Hospital and reference laboratories that run automated sample lines need a refrigerated, floor-standing centrifuge that the line's own robot arm loads and empties from above, day and night. The layers in each sample must settle square to the tube. The arm stands behind the machine and handles whole racks, one after another, always at the same pick-up point. Technicians change or clean the spinning parts by hand. Nobody may reach a turning rotor, and samples must stay retrievable when the power fails.

The maker builds laboratory equipment in a small sheet-metal and machine shop. This is a premium product, and reliability comes before price. The volume doesn't pay for press tools, and a costly mould must earn its price on repeated pieces.

| Target | Value |
|---|---|
| Volume | 200 a year |
| Load | 80 tubes of 10 ml, 13 to 16 mm in diameter, about 20 g each |
| Speed | 4,500 rpm, with at least 3,900 g at the tube's bottom |
| Run-up | 90 s at most |
| Samples | 8 °C or colder at full speed, room at 23 °C |
| Pick-up point | at most 160 mm in from the rear, 750 to 950 mm above the floor |
| Clear way for the arm's hand round that point | 70 mm to each side, 60 to the rear, 130 to the front |
| Opening or closing for the arm | 6 s at most, pushing with 100 N at most |
| Size | 620 wide, 780 deep, 1,100 mm high at most |
| Mass | 220 kg at most |
| Supply | 230 V, single phase, 1,800 VA |
| Life of the parts that carry the racks | 40,000 runs |
| Containment | IEC 61010-2-020 |

---

**What 4,500 rpm asks of the rotor**

Layers square to the tube rule out a fixed-angle rotor, so the tubes hang in buckets that swing out. At 4,500 rpm (471 rad/s), 3,900 g needs a radius of 172 mm at the tube's bottom. I put the bucket pivots at 142 mm and the tube bottoms 52 mm below them. That makes 194 mm, and 471² × 0.194 / 9.81 = 4,390 g.

Four buckets carry 20 tubes each. A 5 by 5 grid at 21 mm pitch loses its corners to the bucket's shape and its middle place to a post that the arm grips. The arm lifts the adapter out by this post, and the bucket stays in the rotor.

I estimate a loaded bucket at 1.8 kg with its mass centre 31 mm below the pivot. It pulls 1.8 × 471² × 0.173 = 69 kN, or 35 kN on each of its two pins. This load settles most of the rotor:

- The buckets are milled from 7075. Steel of the same thickness would more than double the load on the pins.
- A pin has a 20 mm shank and takes its load about 5 mm from the fork's face, so it bends at about 230 MPa. It is hardened 42CrMo4.
- Each arm of the cross takes a pin from two neighbouring buckets, 49 kN along the arm. The arm's own fork, about 1.2 kg at 160 mm, adds 43 kN. Over 19 × 37.2 mm that is 130 MPa. The pin seats decide the material: I estimate peaks near 740 MPa there, beyond any aluminium. The cross is 42CrMo4 too, quenched and tempered. At this thickness the grade guarantees only about 650 MPa of yield, so the peaks could yield locally. Before release I have to specify a harder temper or thicken the forks round the seats, and work out their fatigue life.

The buckets hook over the pins by pockets that are open below, so a technician lifts them off without tools. The adapters are the one piece family that earns injection moulds, at 800 a year. They are a ribbed polypropylene body and a plate whose fingers centre the tubes.

**Turning it, and stopping it in the right place**

A belt would let the motor stand aside, but its slip and stretch would spoil the stop under the opening. I drive directly, with a frameless induction motor on the rotor's own shaft. It gives 2.3 N m at full speed, which is 1.08 kW. I expect windage to take about 500 W of that. With an inertia of about 0.38 kg m², run-up at that torque would take 0.38 × 471 / 2.3 = 78 s. Windage lengthens this, and the 5 N m available below 2,100 rpm shortens it by more, to about a minute.

An encoder of 4,096 steps resolves 0.2 mm at the pivot circle, and a small brake holds the loading position. The converter does the real braking, into a resistor.

For the bearings I assume a 10 g mismatch between opposite racks: 0.010 × 471² × 0.194 = 430 N. The rotor overhangs, so the upper bearing sees about 660 N. With the wave spring's 180 N of preload, that counts as about 730 N. A 6205 rated at 14 kN then lasts some 26,000 h. A 6204 below carries the weight. The motor stands on three rubber mounts, with an acceleration sensor that stops an unbalanced run.

**Stacking the machine under its bowl**

A swung bucket's corner reaches 214 mm from the axis, so the bowl's radius is 240. Outside it come the cooling coil, 6 mm of foam and a guard ring of 6.35 mm steel with a radius of 262. The cabinet is 548 mm wide. The compressor beside the bowl would add 156 mm and break the 620 limit, so the refrigeration, transformer and electronics go in a bay underneath. That bay and the chamber alone would put the top of the grip post at 522 mm. A welded plinth raises everything by 322, and the post's top stands at 844.

The frame is welded tube and folded steel trays, and the outer panels are laser-cut sheet. None of this needs a press tool. The front fascia has compound curves that folding can't give, so it is vacuum formed in ABS over a cheap mould.

The bowl is spun stainless steel. Nine turns of copper tube are bedded on its wall and take about 22 W/K. For 500 W they must run 23 K colder than the chamber, so about −17 °C for a chamber at 6 °C.

**An opening for an arm that stands behind**

Moving the whole lid for every rack would swing some 21 kg through the arm's space. A hinged flap would also stand up in its way. A hatch that slides forward inside the lid stays clear. It has to be at the rear: a pick-up point in front of the spindle would lie 420 mm from the rear panel, while behind it lies at 136.

The opening is 162 × 212 mm, and the hatch travels 240 to uncover all of it. A worm gear motor at 12 rpm turns a pinion of 36 mm pitch radius against a rack, which gives 45 mm/s and 5.3 s. The hatch weighs about 24 N and slides on acetal, and a rubber lip presses on it with 8 N. Together they drag with about 15 N against the drive's 55. The current limit caps the push at 70 N. The rack reaches 14 mm past the hatch's rear edge, which keeps it in mesh at full travel. Steel caps, bolted through the lid plate with M6 screws, are meant to hold the hatch down if a bucket bursts; the burst test has to include them.

For cleaning, the lid opens by hand to 70°. Two gas springs carry it: shut, they give 2 × 620 N × 0.058 m = 72 N m against 61 N m of weight. Two hooks lock it at the front, coupled by a link and moved by one crank. At the lock, crank and slot stand at right angles, so the seals can't drive the crank back. When the power fails, a hexagon key through a 7 mm hole in the fascia turns the same crank. The key works even while the rotor still coasts, so the technician has to watch through the hatch's window until it stands. Nothing blocks it with the power on either: turned at full speed, it drops the contactor through the lock switch and frees the lid over a coasting rotor. Watching isn't enough, so here the design misses the need that nobody reaches a turning rotor. Before release, the crank must get a battery-backed lock that holds it until the rotor stands. I still have to work out a bolt that withstands the key's torque, a battery that outlasts the coasting, and a way to the samples when it is flat. The samples then depend on that battery, so its charge has to be monitored. The model doesn't have this lock yet.

**Keeping hands and mains apart from the rotor**

The contactor that feeds the converter is held in through the lid, lock and hatch switches. The rotor indexes with the hatch shut, because through the open one a hand could reach it even under 60 rpm. A second processor pulls in a relay only while the rotor stands, and this relay powers the hatch and latch motors. It also holds the contactor in past the hatch switch, which spares the converter a restart at every rack. The converter's enable stays cut until the hatch is shut.

Run-up at 1.1 kW, a 600 W compressor, 56 W of condenser fans and 100 W of controls would add up to 1.86 kW even before losses. The compressor therefore waits during run-up.

The lid's cables pass the deck just ahead of the left hinge and draw their slack from a loop behind the guard ring. All plugs on the drive board are keyed.

**Building and servicing it**

The bay is filled from above, then closed by the main tray. Motor, guard ring, latch and hinge posts follow, then the bowl with its coil and jacket, the hood, the rotor and the lid. The outer panels close it last.

The motor must come out without opening the refrigerant circuit. Its fins are 166 mm across and the bowl's hole is 170. The four screws that hold it down are reached from below through a 150 mm bore in the tray.

**Against the brief**

- Volume: met; injection moulds only for the adapters, cheaper moulds and dies for the foam and rubber parts, the fascia and the hinges.
- Load: met, 80 places with 17 mm mouths and fingers that close to 12.6.
- Speed and g: met by layout, 4,390 g at 4,500 rpm.
- Run-up: about a minute by estimate, to be tested.
- Sample temperature: to be tested.
- Pick-up point: met, 141 mm from the rearmost socket posts and 844 mm high.
- Way for the hand: met, 81 to each side, 68 to the rear, 144 to the front.
- Hatch: 5.3 s, met; 70 N by current limit, to be tested.
- Size: met, 554 wide, about 702 deep over the socket posts, 976 high.
- Mass: met, 195 kg.
- Supply: about 1.6 kVA by estimate, to be tested.
- Life: I retire buckets after 50,000 runs; a fatigue test must confirm it for buckets, pins and cross.
- Containment: a bucket carries ½ × 1.8 × 81² = 6 kJ. A broken arm of the cross would free two of them and its fork, 2 × 6 + ½ × 1.2 × 75² / 1,000 = 15 kJ. The guard is sized by estimate, and only a burst test proves it.
- No reach to a turning rotor: missed, because the key frees the lid over it with or without power, until the crank has its lock.

I accept some weak spots. The foam over the coil is only 6 mm thick, which buys cabinet width with some cooling power. The chamber has no drain, so spills are wiped out by hand. Because the rotor indexes with the hatch shut, closing and opening again adds about 11 s to each quarter turn. The latch needs an estimated 2.8 N m of its motor's rated 3, with 4.5 at peak, so stiffer seals would use up the margin. This one stays open: the torque must be measured on the real seals, and if it exceeds 3 N m, they must become softer or the gear motor stronger. The transformer costs 14 kg, but with another tap, fuse and mains switch the machine also suits 110 to 120 V.

design.py (build123d, millimetres) builds the pieces and their assembly, and ends with product, the parts list, where each made piece names the folder of its shop programs. Its other words: bodies: what moves as one, the first standing still; joins: how the copies of a body hold; joints: a tree, each at 0 in the pose drawn; stops: copies that meet at the end of a range; loops: pins that close a linkage; couples: gears, screws, belts and cables; cables: drawn only; order: each copy with the way it comes from, and how far; show: about six seconds of the product at work; along: threaded on before the wire is fixed; bends: pressed aside as the other moves; yearly: how many are made in a year; spec: the ratings, loads, sizes and flows of such a product; drives: what moves each axis; tools: tool points with their payload. Part 1 of 4:

FILE: design.py
"""Refrigerated floor centrifuge for robotic loading: rear hatch, four-place swing-out rotor, closed plinth."""

import functools
import math

from build123d import *


# ---- Stock
T1, T3, T5, T6, T8, T10 = 1.52, 3.04, 4.76, 6.35, 7.94, 9.53  # sheet and plate gauges
BEND = {T1: 1.6, T3: 3.2, T5: 5}  # inside bend radius of each gauge
CLEAR = {2: 2.4, 3: 3.4, 4: 4.5, 5: 5.5, 6: 6.6, 8: 9, 12: 13.5}  # clearance holes
CLINCH = {5: 6.4, 6: 8.7}  # holes for self-clinching nuts
SLEEVE = {4: (4.3, 6), 5: (5.3, 8)}  # bore and outside of the steel sleeves that carry a screw's load through plastic
SLEEVE_HOLE = {d: outside + 0.1 for d, (_, outside) in SLEEVE.items()}
PITCH = {2: 0.4, 3: 0.5, 4: 0.7, 5: 0.8, 6: 1, 8: 1.25, 12: 1.75}

# ---- Cabinet; the origin lies on the floor under the spindle
HALF_W, FRONT, REAR = 274, -306, 278
MID_Y, HALF_D = (FRONT + REAR) / 2, (REAR - FRONT) / 2
Z_SKIRT, Z_BAY, Z_TIER, Z_DECK = 5, 322, 576, 876
SEAM, RETURN = 0.5, 25  # half the gap between panels; front and rear returns of the side panels
PANEL_HALF = HALF_W - RETURN - 1
SCREW_OFF = 13.5  # dome screws above and below each seam
SIDE_SCREWS = [MID_Y + d for d in (-237, -79, 79, 237)]
FRONT_SCREWS = [-219, -73, 73, 219]
SLOT_L, SLOT_W, SLOT_ROW, SLOT_COLUMN = 58, 5, 10, 64.5
GRILLE_VENTS, GRILLE_VENT_Z = (7, 18), 115
BAY_VENTS, BAY_VENT_Y = (5, 16), 78
HOOD_VENTS, HOOD_VENT_AT = (2, 5), (-196, 826)
KEY_SWITCH, MAINS_SWITCH, SWITCH_Z = 133, 176, 561
KEY_HOLE, ROCKER_HOLE, TAG_T = (26, 16), (40, 16), 2
INLET_X, SERIAL_X, SOCKET_Z = 190, -180, 490
INLET_HOLE, INLET_EARS = (28, 48), 20
SERIAL_HOLE, SERIAL_CORNER, SERIAL_SLANT, SERIAL_EARS = (20.5, 11.4), 3.4, 10, 12.5
REAR_VENTS, REAR_VENT_Z = (4, 9), 635  # the motor's cooling air leaves here

# ---- Frame
TRAY_X, TRAY_Y, TRAY_LIP = HALF_W - T1, HALF_D - T1, 32
POST, POST_WALL, RAIL, Z_LEG, Z_RAIL = 40, 2, 30, 36, 75
END_LIP, NEST = PANEL_HALF - 1, 0.5  # the trays' end lips stop short of the side panels' returns; play a side where a cover goes over a tray
COMPRESSOR_WAY, BAY_REAR_SCREWS = (-215, -45), (-231, -30, 100, 231)  # the compressor slides out through a gap in the rear lip
POST_X, POST_Y = 242, 260
POSTS = [(sx * POST_X, MID_Y + sy * POST_Y) for sx in (-1, 1) for sy in (-1, 1)]
PLINTH_WINDOW = (430, 520)
PLINTH_BOLTS = [(sx * 240, y) for sx in (-1, 1) for y in (-150, 120)]
Z_FLOOR, Z_MAIN, MAIN_LIP = Z_BAY + T5, 541, 65
MAIN_FRONT, MAIN_REAR, MAIN_BORE = -300, 274, 150  # the motor's tie screws are reached through the bore
Z_UNDER_DECK = Z_DECK - T1
POST_H = Z_UNDER_DECK - Z_MAIN
WAY_MOTOR, WAY_SENSORS, WAY_MAINS, WAY_LID, WAY_D = (145, -40), (-145, -40), (205, -190), (-120, 255), 26
WAY_FRONT, WAY_LEFT = (180, -215), (-180, -215)
LOOM, LOOM_D = (-177, 235), 16
WALL_WAY, WALL_WAY_D = (60, 800), WAY_D
SERVICE_WINDOW, SERVICE_AT, FAN_WAY, WALL_RELIEF = (110, 100), (203, 808), (140, 84), 100
TONGUE_X, TONGUE_W, TONGUE_H = 100, 30, 3.5

# ---- Machine bay
CONDENSER_AT, CONDENSER_FEET, CONDENSER_STUB = (0, -245), [(-200, 14), (200, 14)], (176, 20)
FAN_X, FAN_Z, FAN_SIZE, FAN_DEPTH, FAN_HOLES = 85, 100, 150, 38, 62
PRESSURE_STUB, PROCESS_STUB = (-176, 42), (-84, 20)  # on condenser and compressor
COMPRESSOR_AT, COMPRESSOR_FEET = (-130, 140), [(sx * 65, sy * 85) for sx in (-1, 1) for sy in (-1, 1)]
TRANSFORMER_AT, TRANSFORMER_FEET = (140, 160), [(sx * 55, sy * 60) for sx in (-1, 1) for sy in (-1, 1)]
UNITS = {  # place, body size and the distance of the two fixing holes from the middle, along y
    "Converter": ((170, -50), (90, 150, 160), 84),
    "Brake resistor": ((-5, -125), (40, 100, 24), 57),
    "Power supply": ((5, 150), (60, 150, 100), 83),
    "Contactor": ((75, -110), (45, 50, 70), 32),
    "Cooling relay": ((75, -20), (45, 50, 70), 32),
    "Terminal block": ((5, 5), (40, 60, 30), 37),
}
UNIT_FOOT = 3
EARTH_AT, LUG_T, WASHER_T = (200, 66), 1, 0.6
FRONT_EARTH_AT, REAR_EARTH_AT, HOOD_EARTH_AT = (150, FRONT + T1, 530), (130, REAR - T1, 505), (130, FRONT + T1, 825)
MOTOR_EARTH_AT, LID_EARTH_AT = (98, 42), (-232, 238)
DRIVE_BOARD_AT, DRIVE_BOARD, SPACER_H, BOARD_T, BOARD_R = (-130, -100), (170, 110), 15, 1.6, 3
DRIVE_BOARD_HOLES = [(sx * 80, sy * 50) for sx in (-1, 1) for sy in (-1, 1)]
BOARD_SOCKETS = {  # keyed plugs on the drive board
    "power": (64, 44), "cooling": (48, 44), "brake": (32, 44), "encoder": (12, 44), "imbalance": (-10, 44), "rotor": (-27, 44), "probe": (-43, 44), "serial": (-62, 44),
    "contactor": (64, -44), "converter": (44, -44), "hatch": (22, -44), "latch": (0, -44), "lock": (-19, -44), "key": (-38, -44), "panel": (-58, -44), "lid": (-72, -6),
    "pressure": (76, -8), "fan": (76, -22),
}
STUB_Z, OUTLET_Z = 110, 40  # pipe stubs above the bay floor

# ---- Chamber
BOWL_R, BOWL_T, BOWL_CORNER, BOWL_HOLE, BOWL_LIP_R, Z_BOWL = 240, 1.21, 60, 170, 4, 670
GUARD_R = 262
GUARD_H = POST_H - BOWL_T
LUG_ANGLES, LUG_BOLT = (35, 145, 215, 325), 22
GUARD_GATES, GATE_H = ((70, 110), (168, 179), (257, 283)), 104  # under the bowl: for cooling air and a hand, and for the coil's tail
DECK_BORE, GASKET_IN, GASKET_OUT, GASKET_H = 234, 227, 255, 13.5
PROBE_AT, PROBE_HOLE = (30, -135), 8.2
COIL_D, PIPE_WALL, COIL_PITCH, Z_COIL = 7.94, 0.8, 14, 736
COIL_SWEEP, COIL_LENGTH, COIL_JOINTS, FERRULE = 1070, 1080, 2, (4.8, 6.2, 10)  # degrees of the first length, and of each one that is brazed on
COIL_R = BOWL_R + BOWL_T + COIL_D / 2 + 0.05
PIPE_BEND, COIL_LEAD, COIL_TAIL, PIPE_LAP = 20, 12, 226, 10
SUCTION_D, SUCTION_WALL, DISCHARGE_D = 9.53, 0.7, 6.35
TAIL_AT = (-COIL_R, COIL_LEAD + PIPE_BEND)
SUCTION_STUB, DISCHARGE_STUB = (TAIL_AT[0] + 4 * PIPE_BEND, TAIL_AT[1]), (-105, 24)
JACKET_FLOOR, LAGGING_D, CAPILLARY_AT = 24, 27, (-250.7, 0)

# ---- Spindle motor; heights from the top of its flange
MOUNT_R, MOUNT_D, MOUNT_H, MOUNT_ANGLES = 100, 40, 25, (90, 210, 330)
Z_MOTOR = Z_MAIN + MOUNT_H + T8
FLANGE_R, MOTOR_R, STATOR_R, BOSS_R, SHIELD_T, HOUSING_H = 120, 70, 60, 35, 12, 114
TIE_R, BRAKE_R, ENCODER_R, COVER_SCREW_R = 65, 29, 19, 48
STACK_Z, STACK_H, LOWER_BEARING_Z, UPPER_BEARING_Z, WAVE_GAP = 39, 60, -6, 130, 2
Z_TOP_SHIELD = SHIELD_T + HOUSING_H
CONE_Z, CONE_H, CONE_BIG, CONE_SMALL, CENTRE_HOLE = 183.5, 46, 24, 20, 3
KEY_W, KEY_L, KEY_Z, KEY_FLOOR, KEYWAY_TO = 5, 20, 200, 8.5, 13.8
MOTOR_LEAD_Z, MOTOR_LEAD_D, IMBALANCE_AT = 14, 16, (0, -100)
FIN_R = BOWL_HOLE // 2 - 2  # for service the motor lifts out through the bowl's floor
FIN_Z, FIN_T, FIN_GAP, FINS = 25, 2, 3, 6
MOTOR_FAN_Y, MOTOR_FAN_Z, MOTOR_FAN_SIZE, MOTOR_FAN_HOLES, FAN_BRACKET_FEET = -263, 58, 80, 35.75, [(s * 45, -20) for s in (-1, 1)]
TIE_THREAD, BRAKE_THREAD = 13, 11  # depths of the tapped holes
COVER_R, COVER_H, SENSOR_R, SENSOR_WAY_R, SENSOR_WAY_D, SENSOR_ANGLE = 78, 18, 24, 72, 3.5, 200
SPLASH_R, SPLASH_H = 16, 44  # the cover's collar rises into the magnet ring under the hub: a labyrinth that keeps liquid from the bearing
BRAKE_Z, BRAKE_GAP, ENCODER_Z = -26, 0.3, -39  # the magnet's pole face, and the shoulder for the encoder's disc
SENSOR_LUG, SENSOR_THREAD = (16, 14), 10

PIVOT_R, ROTOR_T, FORK_GAP, ARM_W, HUB_FLAT = 142, 37.2, 82, 19, 36
FORK_TIP, FORK_BACK, ARM_HOLE_R, ARM_HOLE_D = 169, 113, 151, 13
HUB_D, HUB_FLANGE, CAP_D, CAP_T, CAP_SCREW_R, CAP_THREAD = 42, 9, 47, 6, 16.5, 9  # the cross stands 0.2 proud of the hub, so the cap clamps it
HUB_RIM, DOWEL_R, DOWEL, DOWEL_DEPTH = 31, 26, 5, 7
Z_PIVOT = Z_MOTOR + CONE_Z + HUB_FLANGE + ROTOR_T / 2
PIN_D, PIN_L, PIN_SHANK, PIN_FILLET, PIN_PLAY = 23, 11, 20, 1, 0.1  # a pin carries 35 kN at 4500 rpm
BUCKET_HALF, BUCKET_FRONT, BUCKET_FLAT, BUCKET_DROP, BUCKET_FLOOR = 61.5, 63, 30, 64, 9
POCKET_HALF, POCKET_FLAT, FLOOR_R, MOUTH_CHAMFER, FOOT_CHAMFER = 55.5, 29, 2.3, 2, 2
EAR_X, EAR_HALF, EAR_TOP, EAR_UNDER, EAR_BLEND, RIM_Z, EAR_SLOT = FORK_GAP - 0.5, 27, 25, -24, 9.5, 0, 10.8
ADAPTER_HALF, ADAPTER_FLAT, ADAPTER_H, ADAPTER_PLATE, ADAPTER_SCREW, ADAPTER_SCREW_SEAT = 55, 28.5, 43, 3, 36.5, 1.2
ADAPTER_WALL, ADAPTER_RIB, ADAPTER_DRAFT, ADAPTER_FOOT = 2.2, 1.2, 0.5, 2.5
GATE_POCKET_D, GATE_POCKET_DEPTH = 7, 0.8  # keeps the gate's vestige off the bucket's floor
TUBE_PITCH, TUBE_MOUTH, TUBE_LEAD, TUBE_DEPTH, CUP_R, CUP_DEPTH = 21, 17, 1, 43, 8.5, 2  # for tubes of 13 to 16.5
FINGER_L, FINGER_W, FINGER_T, FINGER_BORE = 16, 3, 1, 12.6  # four in each place centre the tube
TUBES = [(i * TUBE_PITCH, j * TUBE_PITCH) for i in range(-2, 3) for j in range(-2, 3) if (i or j) and abs(i * j) < 4]
GRIP_H, GRIP_D, GRIP_THREAD, ADAPTER_PILOT = 68, 13, 25, (2.2, 13)

# ---- Lid; heights from the underside of its inner plate
Z_LID, LID_H, LID_X, LID_FRONT, LID_REAR, LID_OPEN = 886, 50, 273, -311, 266, 70
OPENING, OPENING_R, OPENING_Y, SKIN_OPENING, SKIN_LIP = (162, 212), 14, 104, (170, 228), 9
DOME, DOME_H, DOME_AT = 136, 40, (-190, 4)
HINGE_X, HINGE_Y, HINGE_Z, HINGE_W, KNUCKLE_R, KNUCKLE_W, HINGE_PIN = 185, 273, 905, 64, 6, 32, 6
HINGE_SCREW, HINGE_FOOT_Y, LEAF_SCREW_Z, LEAF_FACE, LEAF_TOP = 20, -17, 16, -3, 22
STRUT_X, STRUT_Y, STRUT_TOP, STRUT_FOOT, EYE_W = 238, 215, 866, 640, 10
STRUT_SCREWS, STRUT_SLOT = (23, 40), (36, 54)
STRUT_SLOTS = [(s * (STRUT_X - 2), STRUT_Y - 5) for s in (-1, 1)]
HANDLE_Y, HANDLE_Z, HANDLE_D, HANDLE_HALF, HANDLE_SOCKET = -40, 22, 24, 204, 14
BRACKET_H, BRACKET_BASE, BRACKET_SCREW, BRACKET_FLOOR, HANDLE_WASHER = 30, (15, 62), 45, 7, 1.6
SEAL_W, SEAL_X, SEAL_SQUEEZE = 12, 269, 3.5
HATCH_TRAVEL, HATCH_Y, HATCH_HALF, HATCH_H, PAN_HALF = 240, 110, (122, 128), 27.5, (90, 126)
PORT_D, PORT_TUBE, TRIM_T, TRIM_W = 25, 29, 3, 10
PORT_T, PORT_LIP, PORT_CLIP = 6, 2, (26.2, 1.2)
HATCH_GAP, HATCH_BEVEL, FRAME_T, FRAME_W = 10, 1.5, 6, 27
FRAME_SCREWS = [(0, -127)] + [(s * 102, y) for s in (-1, 1) for y in (-97, 0, 97)]
RAIL_X, RAIL_W, RAIL_H, RAIL_Y, RAIL_L = 110, 56, 13.4, 5, 460
RAIL_SCREW_X, RAIL_SCREWS, BAR_SCREW_X = 40, (-208, -65, 65, 208), 136
MODULE, TEETH, GEAR_W, PINION_HUB, PINION_TOP = 1.5, 48, 10, 8, 38
RACK_PITCH_X, RACK_W, RACK_H, RACK_ENDS, RACK_SCREWS = -107.5, 16, 17, (-118, 142), (-100, 0, 100)
PINION_AT = (RACK_PITCH_X - MODULE * TEETH / 2, DOME_AT[1])
RACK_GAP = PINION_AT[1] - HATCH_Y  # a tooth gap lies here
DRIVE_H, DRIVE_SPAN, DRIVE_LEGS = 44, 35, (-75, -24)
DRIVE_FEET = [(x, sy * 50) for x in (-64.5, -31.5) for sy in (-1, 1)]
GEARBOX_HOLES = [(x, sy * 12) for x in (-20, 7) for sy in (-1, 1)]
HATCH_ENDS = ((HATCH_Y + HATCH_HALF[1], 1), (HATCH_Y - HATCH_HALF[1] - HATCH_TRAVEL, -1))
BAR, BAR_T, BAR_Y, BUFFER_D, BUFFER_X, SWITCH_X = (292, 20), 8, 9.5, 12, 85, 25
SWITCH_HOLES, SWITCH_REACH, SWITCH_CREST, SWITCH_T = 4.75, 9, 11, 7
SWITCH_PRESS = 3.5  # a lever trips after 2, and has 5 in all
PAD, PAD_T, PAD_R, PADS = (96, 128), 20, 5, [(216, -130), (216, 0), (216, 130), (-216, -126), (-216, 134)]
MIDDLE_PAD, MIDDLE_PAD_T, MIDDLE_PAD_Y = (218, 200), 8, -131

# ---- Latch
LATCH_X, LATCH_Y, LATCH_POST_W, LATCH_WEB, DECK_SCREW = 229, -262, 64, 14, 22
HOOK_Z, HOOK_REACH, CRANK_DROP, CRANK_R, LINK_R, CRANK_PIN = 829, 26, 30, 9, 54, 5
LOCK = math.degrees(math.asin(CRANK_R / CRANK_DROP))  # at the lock, crank and slot stand at right angles
CRANK_SWEEP, CRANK_HUB, CAM_R, CRANK_MOTOR_HOLES = 180 + 2 * LOCK, 9, CRANK_R + 6.5, 14
LATCH_SWITCH_ANGLES = (LOCK, 180 - LOCK)
CRANK_PIN_L, RELEASE_KEY, Z_LID_SWITCH, CRANK_SHAFT, SHAFT_FLAT = 24, 4, 845.5, 6, 0.5
CATCH_W, CATCH_DROP, DECK_SLOT, DECK_SLOT_X = 28, 41, (12, 36), -3
LATCH_FEET = [(sx * 20, LATCH_WEB + 21) for sx in (-1, 1)]
HINGE_POST_X, HINGE_POST_FEET, REAR_SCREW_X, REAR_SCREW_TOP = 150, (165, 205), 195, 850
POST_RIB, POST_RIB_END, STRUT_LUG_ROOT, STRUT_LUG_TIP = 24, 20, 45, 14  # the hinge posts' folded edge, which stops short of the post bolts and the deck

# ---- Fascia; y and z from the cabinet's front at the fascia's lower rim
Z_FASCIA, FASCIA_T, DRAFT, SLOPE, UNDERCUT, BLEND, NOSE_R = Z_TIER, 3, 3, 48.5, 38, 5, 14
APRON_DEPTH, APRON_R, APRON_EDGE, APRON_H, FASCIA_GAP = 38, 30, 8, 200, 0.2
WING = dict(half=274, top=(-13, 300), under=(-36, 152), edge=9)
CONSOLE = dict(half=226, top=(-34, 299), under=(-38, 139), edge=10)
FASCIA_POSTS, FASCIA_SLIDE, NECK_D, HEAD_D = [(sx * 170, 115) for sx in (-1, 1)], 14, 10, 16
TAB_X, TAB_W, TAB_L, TAB_SCREW = 170, 20, 27, 17
RELEASE_AT, RELEASE_D = (LATCH_X, -40, HOOK_Z - CRANK_DROP - Z_FASCIA), 7
PANEL_Z, BEZEL, BEZEL_T, BEZEL_DEPTH, PLUG, FOIL_T = 257.5, (292, 88), 3, 9, (284, 79), 0.25
PANEL_Y = CONSOLE["top"][0] - (CONSOLE["top"][1] - PANEL_Z) / math.tan(math.radians(SLOPE))
WINDOW = (PLUG[0] + 1, PLUG[1] + 1, 4)
DISPLAY_AT, DISPLAY, KNOB_AT, KNOB_D, KNOB_H = (-28, 4), (191, 12.5), (89, 4), 28, 20
SMALL_KEY, LARGE_KEY, KEY_SKIRT, KEY_STEM, KEY_TRAVEL = (21.5, 13.5), (24.5, 14.5), 4, 3.5, 0.5
SMALL_KEYS = [(-110 + 32.5 * k, -23) for k in range(6)]
LARGE_KEYS = [(124, y) for y in (24, 0, -24)]
PANEL_BOARD, PANEL_SOCKET = (276, 72), (55, 22)
PANEL_BOSSES = [(-94, -28.5), (-29, -28.5), (36, -28.5), (100, -24), (100, 26), (-29, 26), (-120, 26)]

PRESS = 0.03  # dowel pins sit in holes reamed this much under their size

ADD, CUT = Mode.ADD, Mode.SUBTRACT
X, Y, Z = Vector(1, 0, 0), Vector(0, 1, 0), Vector(0, 0, 1)


# ==== Features
def facing(point, way=Z):
    """A place whose z points that way."""
    return Location(Plane(origin=point, x_dir=Y if abs(Vector(way).X) > 0.9 else X, z_dir=way))


def ring(radius, angles, z=0):
    return [(radius * math.cos(math.radians(a)), radius * math.sin(math.radians(a)), z) for a in angles]


def around(middle, offsets, z=0):
    return [(middle[0] + x, middle[1] + y, z) for x, y, *_ in offsets]


def block(x0, x1, y0, y1, z0, z1, mode=ADD):
    with Locations((min(x0, x1), min(y0, y1), min(z0, z1))):
        Box(abs(x1 - x0), abs(y1 - y0), abs(z1 - z0), align=Align.MIN, mode=mode)


def rods(points, d, length, way=Z, mode=ADD):
    with Locations(*[facing(p, way) for p in points]):
        Cylinder(d / 2, length, align=(Align.CENTER, Align.CENTER, Align.MIN), mode=mode)


def holes(points, d, depth, way=Z):
    rods(points, d, depth, way, CUT)


def countersinks(points, thread, way):
    """Seats for ISO 10642 heads."""
    with Locations(*[facing(p, way) for p in points]):
        Cone(1.12 * thread, thread / 2, 0.62 * thread, align=(Align.CENTER, Align.CENTER, Align.MIN), mode=CUT)


def outline(points, plane=Plane.XY):
    """A polygon; a third number rounds that corner."""
    with BuildSketch(plane) as sketch:
        Polygon(*[p[:2] for p in points], align=None)
        for p in points:
            if len(p) > 2:
                fillet(sketch.vertices().sort_by_distance((p[0], p[1], 0))[0], p[2])
    return sketch.sketch


def windows(middles, w, h, r, plane=Plane.XY):
    """Rounded rectangles; slots, if the radius is half the height."""
    with BuildSketch(plane) as sketch:
        with Locations(*middles):
            SlotOverall(w, h) if r == h / 2 else RectangleRounded(w, h, r)
    return sketch.sketch


def discs(middles, d, plane=Plane.XY):
    with BuildSketch(plane) as sketch:
        with Locations(*middles):
            Circle(d / 2)
    return sketch.sketch


def vents(middle, field):
    columns, rows = field
    return [(middle[0] + (i - (columns - 1) / 2) * SLOT_COLUMN, middle[1] + (j - (rows - 1) / 2) * SLOT_ROW) for i in range(columns) for j in range(rows)]


def ovals(middles, size, grow=0.0, plane=Plane.XY):
    """The keys' outline, of four arcs."""
    a, b, end = size[0] / 2 + grow, size[1] / 2 + grow, 0.34 * size[1] + grow
    side = ((a - end) ** 2 + b * b - end * end) / (2 * (b - end))
    x, y = (a - end) * side / (side - end), b - side + (side - b) * side / (side - end)
    with BuildSketch() as one:
        with BuildLine():
            ThreePointArc((x, -y), (a, 0), (x, y))
            ThreePointArc((x, y), (0, b), (-x, y))
            ThreePointArc((-x, y), (-a, 0), (-x, -y))
            ThreePointArc((-x, -y), (0, -b), (x, -y))
        make_face()
    with BuildSketch(plane) as sketch:
        with Locations(*middles):
            add(one.sketch)
    return sketch.sketch


def mirrored(quarter):
    """A whole outline, from its corners in the first quadrant."""
    return [(sx * u, sy * v, *r) for sx, sy in ((1, 1), (-1, 1), (-1, -1), (1, -1)) for u, v, *r in quarter[:: sx * sy]]


def octagon(half, flat, r):
    return mirrored([(half, flat, r), (flat, half, r)])


def turned(profile, mode=ADD):
    """Revolves (radius, z) points about z."""
    revolve(outline(profile, Plane.XZ), Axis.Z, mode=mode)


def flange(a, b, out, up, t, height, wider=0.0, angle=90):
    """Folds a flange from the edge a to b of the sheet's outer face. The sheet runs on toward out and folds toward up; wider closes a box's corners."""
    a, b, r = Vector(a), Vector(b), BEND[t]
    plane, along = Plane(origin=a, x_dir=out, z_dir=out.cross(up)), (b - a).normalized()
    on = lambda radius, deg: Vector(radius * math.sin(math.radians(deg)), r + t - radius * math.cos(math.radians(deg)))
    leg = Vector(math.cos(math.radians(angle)), math.sin(math.radians(angle))) * (height - r - t)
    with BuildSketch(plane) as corner:
        with BuildLine():
            ThreePointArc(on(r + t, 0), on(r + t, angle / 2), on(r + t, angle))
            Line(on(r + t, angle), on(r, angle))
            ThreePointArc(on(r, angle), on(r, angle / 2), on(r, 0))
            Line(on(r, 0), on(r + t, 0))
        make_face()
    extrude(corner.sketch, (b - a).length, dir=along)
    straight = [on(r + t, angle), on(r + t, angle) + leg, on(r, angle) + leg, on(r, angle)]
    extrude(outline([(p.X, p.Y) for p in straight], Plane(origin=a - along * wider, x_dir=out, z_dir=plane.z_dir)), (b - a).length + 2 * wider, dir=along)


def tray(x0, x1, y0, y1, t, height, up=Z, ends=True, closed=False, spans=(None, None)):
    """A sheet with its outer face on z = 0 and flanges at both sides, and at both ends too. The sizes are outside ones; spans shortens the front and the rear flange."""
    k = t + BEND[t]
    ya, yb = (y0 + k, y1 - k) if ends else (y0, y1)
    block(x0 + k, x1 - k, ya, yb, 0, t * up.Z)
    for x, out in ((x0 + k, -X), (x1 - k, X)):
        flange((x, ya, 0), (x, yb, 0), out, up, t, height, (k - 0.1) * closed)
    for y, out, lips in zip((ya, yb), (-Y, Y), spans) if ends else ():
        for a, b in lips or [(x0 + k, x1 - k)]:
            flange((a, y, 0), (b, y, 0), out, up, t, height, (k - t - 0.2) * closed)


def pipe(path, d, wall=PIPE_WALL):
    with BuildSketch(Plane(origin=path @ 0, z_dir=path % 0)) as section:
        Circle(d / 2)
        Circle(d / 2 - wall, mode=CUT)
    sweep(section.sketch, path)


def square_tube(size, length):
    with BuildPart() as part:
        with BuildSketch():
            RectangleRounded(size, size, 2 * POST_WALL)
            RectangleRounded(size - 2 * POST_WALL, size - 2 * POST_WALL, POST_WALL, mode=CUT)
        extrude(amount=length)
    return part.part


def dome_taps(z, t, front=(), rear=()):
    """M5 holes for the panels' dome screws in a tray's flanges."""
    for s, row in ((-1, front), (1, rear)):
        holes([(s * TRAY_X, y, z) for y in SIDE_SCREWS], 5, t, -s * X)
        if row:
            holes([(x, MID_Y + s * TRAY_Y, z) for x in row], 5, t, -s * Y)


# ==== Plinth and frame
LEG_L = Z_BAY - T5 - Z_LEG
BAY_POST_L = Z_MAIN - T5 - T10 - Z_FLOOR


def make_plinth_top():
    with BuildPart() as part:
        tray(-TRAY_X, TRAY_X, MID_Y - TRAY_Y, MID_Y + TRAY_Y, T5, TRAY_LIP, -Z, spans=([(-END_LIP, END_LIP)],) * 2)
        extrude(windows([(0, MID_Y)], *PLINTH_WINDOW, 20), -T5, mode=CUT)
        holes(PLINTH_BOLTS, CLEAR[8], T5, -Z)
        dome_taps(-SCREW_OFF, T5, FRONT_SCREWS, FRONT_SCREWS)
    return part.part


def make_leg():
    return square_tube(POST, LEG_L)


def make_cross_rail():
    return square_tube(RAIL, 2 * POST_X - POST)


def make_side_rail():
    return square_tube(RAIL, 2 * POST_Y - POST)


def make_bay_post():
    return square_tube(POST, BAY_POST_L)


def make_end_plate():
    with BuildPart() as part:
        extrude(windows([(0, 0)], POST, POST, 2 * POST_WALL), T10)
        holes([(0, 0)], 12, T10)
    return part.part


HEAVY_FEET = around(COMPRESSOR_AT, COMPRESSOR_FEET) + around(TRANSFORMER_AT, TRANSFORMER_FEET)


def make_base_tray():
    with BuildPart() as part:
        tray(-TRAY_X, TRAY_X, MID_Y - TRAY_Y, MID_Y + TRAY_Y, T5, TRAY_LIP, spans=([(-END_LIP, END_LIP)], [(-END_LIP, COMPRESSOR_WAY[0]), (COMPRESSOR_WAY[1], END_LIP)]))
        dome_taps(SCREW_OFF, T5, FRONT_SCREWS, BAY_REAR_SCREWS)
        holes(PLINTH_BOLTS, CLEAR[8], T5)
        holes(HEAVY_FEET, CLINCH[6], T5)
        holes(around(CONDENSER_AT, CONDENSER_FEET) + [EARTH_AT], 5, T5)
        holes([(x, y + s * reach) for (x, y), _, reach in UNITS.values() for s in (-1, 1)], 4, T5)
        holes(around(DRIVE_BOARD_AT, DRIVE_BOARD_HOLES), 3, T5)
    return part.part


LATCH_FOOT_SCREWS = [p for s in (-1, 1) for p in around((s * LATCH_X, LATCH_Y), LATCH_FEET)]
HINGE_FOOT_SCREWS = [(s * x, HINGE_Y + HINGE_FOOT_Y) for s in (-1, 1) for x in HINGE_POST_FEET]
DECK_SCREWS = [(s * LATCH_X + d * DECK_SCREW, LATCH_Y) for s in (-1, 1) for d in (-1, 1)]
HINGE_DECK_SCREWS = [(s * HINGE_X + d * HINGE_SCREW, HINGE_Y + HINGE_FOOT_Y) for s in (-1, 1) for d in (-1, 1)]
CABLE_WAYS = [WAY_MOTOR, WAY_SENSORS, WAY_MAINS, WAY_FRONT, WAY_LEFT, WAY_LID]
GUARD_BOLTS = ring(GUARD_R + LUG_BOLT, LUG_ANGLES)
FAN_BRACKET_SCREWS = around((0, MOTOR_FAN_Y), FAN_BRACKET_FEET)


def make_main_tray():
    with BuildPart() as part:
        tray(-TRAY_X, TRAY_X, MAIN_FRONT, MAIN_REAR, T5, MAIN_LIP, ends=False)
        for d in (-1, 1):
            dome_taps(Z_TIER + d * SCREW_OFF - Z_MAIN + T5, T5)
            block(d * TONGUE_X - TONGUE_W / 2, d * TONGUE_X + TONGUE_W / 2, FRONT + T1 + 0.3, MAIN_FRONT, 0, T5)  # backs the grille below its tongues
        holes([(0, 0)], MAIN_BORE, T5)
        holes(POSTS, CLEAR[12], T5)
        holes(ring(MOUNT_R, MOUNT_ANGLES), CLEAR[8], T5)
        holes(GUARD_BOLTS, CLEAR[8], T5)
        holes(LATCH_FOOT_SCREWS + HINGE_FOOT_SCREWS + FAN_BRACKET_SCREWS, 5, T5)
        holes(CABLE_WAYS, WAY_D, T5)
        extrude(windows([(TAIL_AT[0], 20)], LAGGING_D - 3, 56, 10), T5, mode=CUT)  # for the capillary and the coil's tail, whose lagging it grips
    return part.part


ON_WEB = Location(Plane(Z * SWITCH_CREST, x_dir=-Z, z_dir=-Y))
LATCH_SWITCHES = [Rot(0, -a, 0) * Pos(CAM_R + SWITCH_REACH, 0, 0) * ON_WEB for a in LATCH_SWITCH_ANGLES]
LID_SWITCH = Pos(T3 / 2 + SWITCH_REACH, LATCH_WEB, Z_LID_SWITCH - Z_MAIN) * ON_WEB  # the catch trips it 5 above home, where the hook reaches it
SWITCH_SCREWS = [Pos(s * SWITCH_HOLES, 0, SWITCH_T) for s in (-1, 1)]


def make_latch_post():
    """Stands on the main tray, under the catch; carries the deck and a hook, and on the right the latch's drive, on the left the lid switch."""
    k, half, crank = T3 + BEND[T3], LATCH_POST_W / 2, Vector(0, LATCH_WEB, HOOK_Z - CRANK_DROP - Z_MAIN)
    with BuildPart() as part:
        block(-half, half, LATCH_WEB, LATCH_WEB + T3, k, POST_H - k)
        flange((-half, LATCH_WEB, k), (half, LATCH_WEB, k), -Z, Y, T3, 31)
        flange((-half, LATCH_WEB + T3, POST_H - k), (half, LATCH_WEB + T3, POST_H - k), Z, -Y, T3, 44)
        holes(LATCH_FEET, CLEAR[5], T3)
        holes([(d * DECK_SCREW, 0, POST_H) for d in (-1, 1)], CLINCH[5], T3, -Z)
        block(DECK_SLOT_X - DECK_SLOT[0] / 2 - 2, DECK_SLOT_X + DECK_SLOT[0] / 2, -DECK_SLOT[1] / 2, LATCH_WEB + T3, POST_H - 31, POST_H, CUT)  # runs through the bend
        holes([(0, LATCH_WEB, HOOK_Z - Z_MAIN)], CLEAR[6], T3, Y)
        holes([crank], 12.5, T3, Y)
        motor = [crank + Z * s * CRANK_MOTOR_HOLES for s in (-1, 1)]
        holes(motor, CLEAR[3], T3, Y)
        countersinks(motor, 3, Y)
        holes([(p * Pos(s * SWITCH_HOLES, 0, 0)).position for p in (*[Pos(crank) * q for q in LATCH_SWITCHES], LID_SWITCH) for s in (-1, 1)], 2, T3, Y)
    return part.part


def hinge_post(side):
    """Carries the deck, a hinge, the rear panels and, on a lug of its folded edge, a gas spring's foot; its origin lies on the rear face."""
    k, x0, x1 = T3 + BEND[T3], side * HINGE_POST_X, side * (STRUT_X + EYE_W / 2 - BEND[T3])
    y, pin = REAR - T1, STRUT_FOOT - Z_MAIN
    with BuildPart() as part:
        block(x0, x1, 0, -T3, k, POST_H - k)
        for z, out in ((k, -Z), (POST_H - k, Z)):
            flange((x0, 0, z), (x0 + side * 70, 0, z), out, -Y, T3, 32)
        flange((x1, 0, POST_RIB_END), (x1, 0, POST_H - POST_RIB_END), side * X, -Y, T3, POST_RIB)
        tip = STRUT_Y - y - STRUT_LUG_TIP
        lug = [(-POST_RIB, pin - STRUT_LUG_ROOT), (tip, pin - STRUT_LUG_TIP), (tip, pin + STRUT_LUG_TIP), (-POST_RIB, pin + STRUT_LUG_ROOT)]
        extrude(outline(lug, Plane.YZ.offset(side * (STRUT_X + EYE_W / 2))), T3, dir=side * X)
        holes([(side * x, HINGE_Y + HINGE_FOOT_Y - y, 0) for x in HINGE_POST_FEET], CLEAR[5], T3)
        holes([(side * (HINGE_X + d * HINGE_SCREW), HINGE_Y + HINGE_FOOT_Y - y, POST_H) for d in (-1, 1)], CLINCH[6], T3, -Z)
        holes([(side * REAR_SCREW_X, 0, z - Z_MAIN) for z in (Z_TIER - SCREW_OFF, Z_TIER + SCREW_OFF, REAR_SCREW_TOP)], CLINCH[5], T3, -Y)
        holes([(side * (STRUT_X + EYE_W / 2), STRUT_Y - y, pin)], 6, T3, side * X)
    return part.part


def make_left_hinge_post():
    return hinge_post(-1)


def make_right_hinge_post():
    return hinge_post(1)


# ==== Outer panels
BAY_H = Z_TIER - Z_BAY


def side_panel(z0, z1, screw_rows, field=None):
    """The outer face lies on x = 0; both ends return round the corners."""
    k = T1 + BEND[T1]
    with BuildPart() as part:
        block(0, T1, k - HALF_D, HALF_D - k, z0, z1)
        for s in (-1, 1):
            flange((0, s * (HALF_D - k), z0), (0, s * (HALF_D - k), z1), s * Y, X, T1, RETURN)
        holes([(0, y - MID_Y, z) for y in SIDE_SCREWS for z in screw_rows], CLEAR[5], T1, X)
        if field:
            extrude(windows(field, SLOT_L, SLOT_W, SLOT_W / 2, Plane.YZ), T1, mode=CUT)
    return part.part


def make_plinth_side():
    return side_panel(Z_SKIRT - Z_BAY, -SEAM, [-SCREW_OFF])


def make_bay_side():
    half = BAY_H / 2
    return side_panel(SEAM - half, half - SEAM, [SCREW_OFF - half, half - SCREW_OFF], vents((BAY_VENT_Y, 0), BAY_VENTS))


def make_plinth_front():
    with BuildPart() as part:
        foot, k, lip = Z_SKIRT - Z_BAY, T1 + BEND[T1], POST_X - 30
        block(-PANEL_HALF, PANEL_HALF, 0, T1, foot, -SEAM)
        block(-lip - 2, lip + 2, 0, T1, foot, foot + k + 1, CUT)
        block(-lip, lip, 0, T1, foot + k, foot + k + 1)
        flange((-lip, 0, foot + k), (lip, 0, foot + k), -Z, Y, T1, 14)  # stiffens the lower edge between the feet
        holes([(x, 0, -SCREW_OFF) for x in FRONT_SCREWS], CLEAR[5], T1, Y)
    return part.part


def make_grille():
    with BuildPart() as part:
        block(-PANEL_HALF, PANEL_HALF, 0, T1, SEAM, BAY_H - SEAM)
        for x in (-TONGUE_X, TONGUE_X):  # tongues, which the fascia's rim holds
            block(x - TONGUE_W / 2, x + TONGUE_W / 2, 0, T1, BAY_H - SEAM, BAY_H + TONGUE_H)
        holes([(x, 0, SCREW_OFF) for x in FRONT_SCREWS], CLEAR[5], T1, Y)
        extrude(windows(vents((0, GRILLE_VENT_Z), GRILLE_VENTS), SLOT_L, SLOT_W, SLOT_W / 2, Plane.XZ), -T1, mode=CUT)
        for x, size in ((KEY_SWITCH, KEY_HOLE), (MAINS_SWITCH, ROCKER_HOLE)):
            extrude(windows([(x, SWITCH_Z - Z_BAY)], *size, 0.5, Plane.XZ), -T1, mode=CUT)
    return part.part


SOCKET_SCREWS, JACK_POSTS = ([(x + s * ears, SOCKET_Z) for s in (-1, 1)] for x, ears in ((INLET_X, INLET_EARS), (SERIAL_X, SERIAL_EARS)))
LOWER_REAR_SCREWS = [(x, Z_BAY + SCREW_OFF) for x in BAY_REAR_SCREWS] + [(s * REAR_SCREW_X, Z_TIER - SCREW_OFF) for s in (-1, 1)]
UPPER_REAR_SCREWS = [(s * REAR_SCREW_X, z) for s in (-1, 1) for z in (Z_TIER + SCREW_OFF, REAR_SCREW_TOP)]


def make_lower_rear_panel():
    with BuildPart() as part:
        block(-PANEL_HALF, PANEL_HALF, 0, -T1, SEAM, BAY_H - SEAM)
        holes([(x, 0, z - Z_BAY) for x, z in LOWER_REAR_SCREWS], CLEAR[5], T1, -Y)
        holes([(x, 0, z - Z_BAY) for x, z in SOCKET_SCREWS + JACK_POSTS], CLEAR[3], T1, -Y)
        extrude(windows([(INLET_X, SOCKET_Z - Z_BAY)], *INLET_HOLE, 1, Plane.XZ), T1, mode=CUT)  # IEC 60320 C20 inlet
        with BuildSketch(Plane.XZ):  # D-sub 9 to IEC 60807-3, mounted from behind: the plug's shell enters the panel
            with Locations((SERIAL_X, SOCKET_Z - Z_BAY)):
                Trapezoid(*[size - 2 * SERIAL_CORNER for size in SERIAL_HOLE], 90 - SERIAL_SLANT)
            offset(amount=SERIAL_CORNER)
        extrude(amount=T1, mode=CUT)
    return part.part


def make_upper_rear_panel():
    with BuildPart() as part:
        top, x = Z_UNDER_DECK - Z_TIER - SEAM, TRAY_X - SEAM
        extrude(outline([(-x, SEAM), (x, SEAM), (x, top, 2), (-x, top, 2)], Plane.XZ), T1, dir=-Y)
        holes([(x, 0, z - Z_TIER) for x, z in UPPER_REAR_SCREWS], CLEAR[5], T1, -Y)
        extrude(windows(vents((0, REAR_VENT_Z - Z_TIER), REAR_VENTS), SLOT_L, SLOT_W, SLOT_W / 2, Plane.XZ), T1, mode=CUT)
    return part.part


def make_hood():
    """The deck and both upper sides, folded from one sheet."""
    with BuildPart() as part:
        tray(-HALF_W, HALF_W, FRONT, REAR, T1, Z_DECK - Z_TIER - SEAM, -Z, ends=False)
        holes([(0, 0)], 2 * DECK_BORE, T1, -Z)
        holes(DECK_SCREWS, CLEAR[5], T1, -Z)
        holes(HINGE_DECK_SCREWS, CLEAR[6], T1, -Z)
        holes([LOOM], LOOM_D, T1, -Z)
        extrude(windows([(s * LATCH_X + DECK_SLOT_X, LATCH_Y) for s in (-1, 1)], *DECK_SLOT, 3), -T1, mode=CUT)
        extrude(windows(STRUT_SLOTS, *STRUT_SLOT, 17), -T1, mode=CUT)
        for s in (-1, 1):
            holes([(s * HALF_W, y, Z_TIER + SCREW_OFF - Z_DECK) for y in SIDE_SCREWS], CLEAR[5], T1, -s * X)
            field = vents((HOOD_VENT_AT[0], HOOD_VENT_AT[1] - Z_DECK), HOOD_VENTS)
            extrude(windows(field, SLOT_L, SLOT_W, SLOT_W / 2, Plane.YZ.offset(s * HALF_W)), -s * T1, mode=CUT)
    return part.part


TAB_ROOT = FASCIA_T + T1 + BEND[T1] + 0.1
TABS = [Pos(x, -BEND[T1], TAB_ROOT) * Rot(-DRAFT, 0, 0) * Pos(0, BEND[T1] - TAB_SCREW, -T1 - BEND[T1]) for x in (-TAB_X, TAB_X)]  # under their holes

def make_front_wall():
    """The fascia hangs in its keyholes and is screwed to its tabs from below; latch and motor fan are reached through its windows."""
    with BuildPart() as part:
        top = Z_UNDER_DECK - Z_TIER
        extrude(outline([(-TRAY_X, TAB_ROOT + 2), (TRAY_X, TAB_ROOT + 2), (TRAY_X, top, 2), (-TRAY_X, top, 2)], Plane.XZ), T1, dir=Y)
        block(-FAN_WAY[0] / 2, FAN_WAY[0] / 2, 0, T1, 0, FAN_WAY[1], CUT)
        for s in (-1, 1):
            block(s * TRAY_X, s * (TRAY_X - 2), 0, T1, 0, WALL_RELIEF, CUT)  # below the welds the hood's sides spring over the main tray
            x0, x1 = s * TAB_X - TAB_W / 2, s * TAB_X + TAB_W / 2
            block(x0, x1, 0, T1, TAB_ROOT, TAB_ROOT + 2)
            flange((x0, T1, TAB_ROOT), (x1, T1, TAB_ROOT), -Z, -Y, T1, TAB_L, angle=90 + DRAFT)
        for tab in TABS:
            holes([tab.position], CLINCH[5], T1, Plane(tab).z_dir)
        extrude(windows([(x + FASCIA_SLIDE / 2, z) for x, z in FASCIA_POSTS], NECK_D + FASCIA_SLIDE + 0.5, NECK_D + 0.5, (NECK_D + 0.5) / 2, Plane.XZ), -T1, mode=CUT)
        holes([(x + FASCIA_SLIDE, 0, z) for x, z in FASCIA_POSTS], HEAD_D + 1, T1, Y)
        holes([(WALL_WAY[0], 0, WALL_WAY[1] - Z_TIER)], WALL_WAY_D, T1, Y)
        extrude(windows([(s * SERVICE_AT[0], SERVICE_AT[1] - Z_TIER) for s in (-1, 1)], *SERVICE_WINDOW, 10, Plane.XZ), -T1, mode=CUT)
    return part.part


# ==== Fascia and control panel
PANEL = Location(Plane((0, PANEL_Y, PANEL_Z), x_dir=X, z_dir=(0, -math.sin(math.radians(SLOPE)), math.cos(math.radians(SLOPE)))))
LEAN, RUN_ON = math.tan(math.radians(DRAFT)), 30


def fascia_wedge(half, top, under, edge, inset):
    """The console, or the wings: a slope and an undercut that meet in a round nose."""
    rise, fall = math.tan(math.radians(SLOPE)), math.tan(math.radians(UNDERCUT))
    slope_y, under_z, roof = top[0] + inset / math.sin(math.radians(SLOPE)), under[1] + inset / math.cos(math.radians(UNDERCUT)), top[1] - inset
    nose = (under_z + fall * under[0] - top[1] + rise * slope_y) / (rise + fall)
    knee = (roof - top[1] + rise * slope_y) / (rise - LEAN)
    side = [(RUN_ON, roof + RUN_ON * LEAN), (knee, roof + knee * LEAN, NOSE_R - inset), (nose, top[1] + rise * (nose - slope_y), NOSE_R - inset), (RUN_ON, under_z - fall * (RUN_ON - under[0]))]
    plan = [(s * (half - inset + y * LEAN), y) for s, y in ((-1, 40), (-1, -150), (1, -150), (1, 40))]
    with BuildPart() as part:
        extrude(outline(side, Plane.YZ), 300, both=True)
        extrude(outline(plan), 400, both=True, mode=Mode.INTERSECT)
        fillet([e for e in part.edges() if abs(e.center().X) > 100 and e.center().Y < RUN_ON - 1], edge - inset)
    return part.part


def fascia_apron(inset):
    half, front = HALF_W - 1 - inset, inset - APRON_DEPTH
    plan = [(-half - RUN_ON * LEAN, RUN_ON), (-half - front * LEAN, front, APRON_R - inset), (half + front * LEAN, front, APRON_R - inset), (half + RUN_ON * LEAN, RUN_ON)]
    with BuildPart() as part:
        extrude(outline(plan), APRON_H, dir=Z)
        split(bisect_by=Plane((0, 0, inset), z_dir=(0, LEAN, 1)))
        fillet([e for e in part.edges() if e.center().Z < 20 and e.center().Y < RUN_ON - 1], APRON_EDGE - inset)
    return part.part


@functools.cache
def fascia_body(inset):
    """Apron, wings and console as one blended solid, that far inside the outer skin."""
    with BuildPart() as part:
        add(fascia_apron(inset))
        add(fascia_wedge(**WING, inset=inset))
        add(fascia_wedge(**CONSOLE, inset=inset))
        split(bisect_by=Plane.XZ.offset(-inset))
        sides = {}
        for face in part.faces():
            for e in face.edges():
                sides.setdefault(e, []).append(face.normal_at(e @ 0.5))
        creases = [e for e, n in sides.items() if len(n) == 2 and n[0].dot(n[1]) < 0.999 and e.center().Y < inset - 0.5]
        fillet(creases, BLEND + inset)
    return part.part


FASCIA_SEATS = [Pos(0, FASCIA_GAP, 0) * tab * Pos(0, 0, -FASCIA_T) for tab in TABS]


def make_fascia():
    with BuildPart() as part:
        add(fascia_body(0))
        add(fascia_body(FASCIA_T), mode=CUT)
        extrude(windows([(0, 0)], *WINDOW, Plane(PANEL)), 2 * FASCIA_T, both=True, mode=CUT)
        holes([RELEASE_AT], RELEASE_D, 80, -Y)  # a hexagon key opens the latch through it when the power fails
        for seat in FASCIA_SEATS:
            holes([(seat * Pos(0, 0, -1)).position], SLEEVE_HOLE[5], FASCIA_T + 2, Plane(seat).z_dir)
    return part.part


FASCIA_POST_L, NECK_L = APRON_DEPTH - FASCIA_T + FASCIA_GAP, 2
FASCIA_POST = [(0, -NECK_L - 4), (HEAD_D / 2 - 1, -NECK_L - 4), (HEAD_D / 2, -NECK_L - 3), (HEAD_D / 2, -NECK_L), (NECK_D / 2, -NECK_L), (NECK_D / 2, 0), (10, 0), (10, FASCIA_POST_L - 0.5), (9.5, FASCIA_POST_L), (0, FASCIA_POST_L)]


def make_fascia_post():
    with BuildPart() as part:
        turned(FASCIA_POST)
    return part.part


BEZEL_RIM, BOSS_D, DIAL_HOLE, KEY_PLAY = 0.6, 7, 8, 0.35
BEZEL_FIELD, BEZEL_POCKET = (BEZEL[0] - 5, BEZEL[1] - 5, 2), (279, 74, 2.5)
BEZEL_R, PLUG_R, DISPLAY_R = 3, 5, 1.7


def make_bezel():
    with BuildPart() as part:
        extrude(windows([(0, 0)], *BEZEL, BEZEL_R), BEZEL_T)
        extrude(windows([(0, 0)], *BEZEL_FIELD, Plane.XY.offset(BEZEL_T)), -BEZEL_RIM, mode=CUT)
        extrude(windows([(0, 0)], *PLUG, PLUG_R), -BEZEL_DEPTH)
        extrude(windows([(0, 0)], *BEZEL_POCKET), -BEZEL_DEPTH, mode=CUT)
        rods(PANEL_BOSSES, BOSS_D, BEZEL_DEPTH, -Z)
        holes([(x, y, -BEZEL_DEPTH) for x, y in PANEL_BOSSES], 3, BEZEL_DEPTH)
        extrude(ovals(SMALL_KEYS, SMALL_KEY, KEY_PLAY), BEZEL_T, mode=CUT)
        extrude(ovals(LARGE_KEYS, LARGE_KEY, KEY_PLAY), BEZEL_T, mode=CUT)
        extrude(windows([DISPLAY_AT], *DISPLAY, DISPLAY_R), BEZEL_T, mode=CUT)
        holes([KNOB_AT], DIAL_HOLE, BEZEL_T)
    return part.part


def make_foil():
    """One self-adhesive sheet seals keys and display, and gives under a finger."""
    w, h, r = BEZEL_FIELD
    with BuildPart() as part:
        extrude(windows([(0, 0)], w - 0.6, h - 0.6, r), FOIL_T)
        holes([KNOB_AT], DIAL_HOLE - 1, FOIL_T)
    return part.part


def key_cap(size):
    """A plunger under the foil."""
    with BuildPart() as part:
        extrude(ovals([(0, 0)], size), BEZEL_T - BEZEL_RIM)
        fillet(part.edges().group_by(Axis.Z)[-1], 0.5)
        extrude(ovals([(0, 0)], size, 1), -KEY_SKIRT)  # captive behind the bezel
        holes([(0, 0, -KEY_SKIRT)], KEY_STEM + 0.1, 3.5)  # glued on its switch's stem, which takes up the heights' scatter
    return part.part


def make_small_key():
    return key_cap(SMALL_KEY)


def make_large_key():
    return key_cap(LARGE_KEY)


KNOB_SCREW_Z, KNOB_NUT_X, DIAL_FLAT = 8, 7.5, 1.5


def make_knob():
    with BuildPart() as part:
        turned([(0, 0), (KNOB_D / 2, 0), (KNOB_D / 2, 3), (KNOB_D / 2 - 1, 4), (KNOB_D / 2 - 2, KNOB_H, 2), (0, KNOB_H)])
        holes(ring(KNOB_D / 2 - 0.7, range(0, 360, 20), 5), 2, KNOB_H)
        with BuildSketch():  # for a 6 mm D shaft
            Circle(3.1)
            with Locations((DIAL_FLAT + 0.1, 0)):
                Rectangle(3, 7, align=(Align.MIN, Align.CENTER), mode=CUT)
        extrude(amount=12, mode=CUT)
        holes([(0, 0, KNOB_SCREW_Z)], CLEAR[3], KNOB_D / 2, X)  # set screw on the shaft's flat
        block(KNOB_NUT_X - 2.7, KNOB_NUT_X, -2.85, 2.85, 0, KNOB_SCREW_Z + 3.4, CUT)  # its captive nut
    return part.part


def board(size, mounts, lugs=()):
    with BuildPart() as part:
        extrude(windows([(0, 0)], *size, BOARD_R), BOARD_T)
        holes(mounts, 3.2, BOARD_T)
        if lugs:
            holes(lugs, 2.6, BOARD_T)
    return part.part


def make_panel_board():
    return board(PANEL_BOARD, PANEL_BOSSES, around(KNOB_AT, [(0, -5.6), (0, 5.6)]))  # the lugs of an EC11 encoder


def make_drive_board():
    return board(DRIVE_BOARD, DRIVE_BOARD_HOLES)


def make_key_tag():
    with BuildPart() as part:
        extrude(outline([(-17, 5, 14), (17, 5, 14), (23, -45, 9), (-23, -51, 7)], Plane.XZ), TAG_T / 2, both=True)
        holes([(0, -TAG_T / 2, 0)], 4, TAG_T, Y)
    return part.part


# ==== Chamber
BOWL_H = Z_UNDER_DECK - Z_BOWL


def make_guard_ring():
    with BuildPart() as part:
        rods([(0, 0)], 2 * GUARD_R, GUARD_H)
        holes([(0, 0)], 2 * (GUARD_R - T6), GUARD_H)
        for gate in GUARD_GATES:
            extrude(outline([(0, 0), *[p[:2] for p in ring(2 * GUARD_R, gate)]]), GATE_H, dir=Z, mode=CUT)
    return part.part


def make_guard_lug():
    k = T5 + BEND[T5]
    with BuildPart() as part:
        block(k, LUG_BOLT + 12, -15, 15, 0, T5)
        flange((k, -15, 0), (k, 15, 0), -X, Z, T5, 45)
        holes([(LUG_BOLT, 0)], CLEAR[8], T5)
    return part.part


def make_bowl():
    r, t = BOWL_R, BOWL_T
    with BuildPart() as part:
        turned([(BOWL_HOLE / 2, 0), (r, 0, BOWL_CORNER), (r, BOWL_H, BOWL_LIP_R + t), (GUARD_R, BOWL_H), (GUARD_R, BOWL_H - t), (r + t, BOWL_H - t, BOWL_LIP_R), (r + t, -t, BOWL_CORNER + t), (BOWL_HOLE / 2, -t)])
        holes([PROBE_AT], PROBE_HOLE, t, -Z)
    return part.part


COIL_WAY = Vector(0, -2 * math.pi * COIL_R, COIL_PITCH).normalized()


def on_helix(angle):
    return Pos(0, 0, COIL_PITCH * angle / 360) * Rot(0, 0, angle)


COIL_START = facing((-COIL_R, 0, 0), COIL_WAY)
COIL_LENGTHS = [Pos(0, 0, Z_COIL) * on_helix(COIL_SWEEP + k * COIL_LENGTH) for k in range(COIL_JOINTS + 1)]  # the last is the coil's end


def coil_turns(sweep, arcs=30):
    """The helix, as a chain of arcs."""
    points, way = [(on_helix(sweep * k / arcs) * COIL_START).position for k in range(arcs + 1)], COIL_WAY
    for a, b in zip(points, points[1:]):
        way = TangentArc(a, b, tangent=way) % 1


def make_coil():
    """The first three of the evaporator's nine turns of copper tube, bedded on the bowl's wall in thermal mastic. At 22 W/K the whole coil takes the rotor's 500 W of windage from a chamber at 6 C."""
    with BuildPart() as part:
        with BuildLine() as path:
            FilletPolyline((*TAIL_AT, -COIL_TAIL - PIPE_BEND), COIL_START.position - COIL_WAY * TAIL_AT[1], COIL_START.position, radius=PIPE_BEND)
            coil_turns(COIL_SWEEP)
        pipe(path.wire(), COIL_D)
    return part.part


def make_coil_length():
    """Tube comes in lengths of 6 m, so three are brazed end to end over ferrules."""
    with BuildPart() as part:
        with BuildLine() as path:
            coil_turns(COIL_LENGTH)
        pipe(path.wire(), COIL_D)
    return part.part


Z_SUCTION = Z_FLOOR + STUB_Z - PIPE_LAP
SUCTION_LEGS = (30, 50, Z_COIL - COIL_TAIL - PIPE_BEND + PIPE_LAP - Z_SUCTION + 20)


def suction_path(start, end):
    up, down, _ = SUCTION_LEGS
    r = PIPE_BEND
    with BuildLine(Plane.XZ) as path:
        Line((0, start), (0, up))
        ThreePointArc((0, up), (-r, up + r), (-2 * r, up))
        Line((-2 * r, up), (-2 * r, up - down))
        ThreePointArc((-2 * r, up - down), (-3 * r, up - down - r), (-4 * r, up - down))
        Line((-4 * r, up - down), (-4 * r, end))
    return path.wire()


def make_suction_line():
    up, down, rise = SUCTION_LEGS
    with BuildPart() as part:
        pipe(suction_path(0, up - down + rise), SUCTION_D, SUCTION_WALL)
    return part.part


DISCHARGE_RUN = Vector(CONDENSER_AT[0] - CONDENSER_STUB[0], CONDENSER_AT[1] + CONDENSER_STUB[1]) - Vector(*DISCHARGE_STUB)
DISCHARGE_H = 90


def make_discharge_line():
    with BuildPart() as part:
        with BuildLine(Plane.XZ) as path:
            FilletPolyline((0, 0), (0, DISCHARGE_H), (DISCHARGE_RUN.length, DISCHARGE_H), (DISCHARGE_RUN.length, 0), radius=PIPE_BEND)
        pipe(path.wire(), DISCHARGE_D)
    return part.part


JACKET_IN, JACKET_OUT, JACKET_H = COIL_R + COIL_D / 2 + 0.2, GUARD_R - T6 - 0.2, BOWL_H - 6
JACKET = [(BOWL_HOLE / 2, 0), (BOWL_R + BOWL_T, 0, BOWL_CORNER + BOWL_T), (BOWL_R + BOWL_T, BOWL_CORNER + 3), (JACKET_IN, BOWL_CORNER + 3), (JACKET_IN, JACKET_H), (JACKET_OUT, JACKET_H), (JACKET_OUT, -JACKET_FLOOR, 10), (BOWL_HOLE / 2, -JACKET_FLOOR)]


def coil_ways():
    """Room in the jacket for the coil's tail and for the capillary."""
    with BuildPart() as part:
        rods([(*TAIL_AT, -JACKET_FLOOR)], COIL_D + 0.6, JACKET_FLOOR + JACKET_H)
        block(TAIL_AT[0] - COIL_D / 2 - 0.3, TAIL_AT[0] + COIL_D / 2 + 0.3, CAPILLARY_AT[1], TAIL_AT[1], Z_COIL - Z_BOWL - PIPE_BEND - 2, JACKET_H)
        rods([(*CAPILLARY_AT, -JACKET_FLOOR)], 3.4, JACKET_FLOOR + JACKET_H)
    return part.part


def make_jacket():
    with BuildPart() as part:
        turned(JACKET)
        add(coil_ways(), mode=CUT)
        holes([PROBE_AT], 20, JACKET_FLOOR, -Z)  # room for a socket on the probe's nut
    return part.part


GASKET = [(GASKET_IN, -14, 2), (DECK_BORE, -14, 2), (DECK_BORE, 0), (GASKET_OUT, 0), (GASKET_OUT - 1, 5, 2), (GASKET_OUT - 8, 6, 2), (GASKET_OUT - 11, GASKET_H, 4), (GASKET_IN, GASKET_H, 7)]


def make_rim_gasket():
    """Foam; the lid squeezes it by a quarter."""
    with BuildPart() as part:
        turned(GASKET)
    return part.part


COLLAR_R = COVER_R - 0.3  # stretched over the motor cover, under a band clamp
BELLOWS = [(COLLAR_R, 34), (COVER_R + 2, 34), (COVER_R + 2, 23, 2), (84.5, 4, 1), (86.5, 4, 1), (89, 13, 3), (97, 13, 3), (99.5, 2, 1), (104, 2), (104, 0), (98, 0), (95.4, 11, 1), (90.6, 11, 1), (88, 2, 2), (83, 2, 2), (COVER_R, 23), (COLLAR_R, 25)]


def make_bellows():
    with BuildPart() as part:
        turned(BELLOWS)
    return part.part


# ==== Spindle
CROSS = (45, 135, 225, 315)
SQUARE = (0, 90, 180, 270)
BRAKE_ANGLES = (30, 150, 270)
HOUSING = [(STATOR_R - 1.5, 0), (MOTOR_R - 0.5, 0), (MOTOR_R, 0.5), (MOTOR_R, HOUSING_H - 0.5), (MOTOR_R - 0.5, HOUSING_H), (STATOR_R + 0.5, HOUSING_H), (STATOR_R, HOUSING_H - 0.5), (STATOR_R, STACK_Z - SHIELD_T), (STATOR_R - 2, STACK_Z - SHIELD_T), (STATOR_R - 2, 0.5)]
LOWER_SHIELD = [(20.5, -12), (BOSS_R - 0.5, -12), (BOSS_R, -11.5), (BOSS_R, 0), (MOTOR_R, 0), (MOTOR_R, SHIELD_T), (STATOR_R - 2.02, SHIELD_T), (STATOR_R - 2.02, SHIELD_T + 2.5), (STATOR_R - 2.5, SHIELD_T + 3), (24, SHIELD_T + 3), (23.5, SHIELD_T + 2.5), (23.5, LOWER_BEARING_Z), (20.5, LOWER_BEARING_Z)]
UPPER_SEAT = UPPER_BEARING_Z + 15 + WAVE_GAP - Z_TOP_SHIELD
UPPER_SHIELD = [(26.5, -3), (STATOR_R - 0.5, -3), (STATOR_R - 0.02, -2.5), (STATOR_R - 0.02, 0), (MOTOR_R, 0), (MOTOR_R, SHIELD_T - 4), (58, SHIELD_T - 4), (58, SHIELD_T), (BOSS_R, SHIELD_T), (BOSS_R, 23.5), (BOSS_R - 0.5, 24), (22, 24), (22, UPPER_SEAT), (26, UPPER_SEAT), (26, -2.5)]
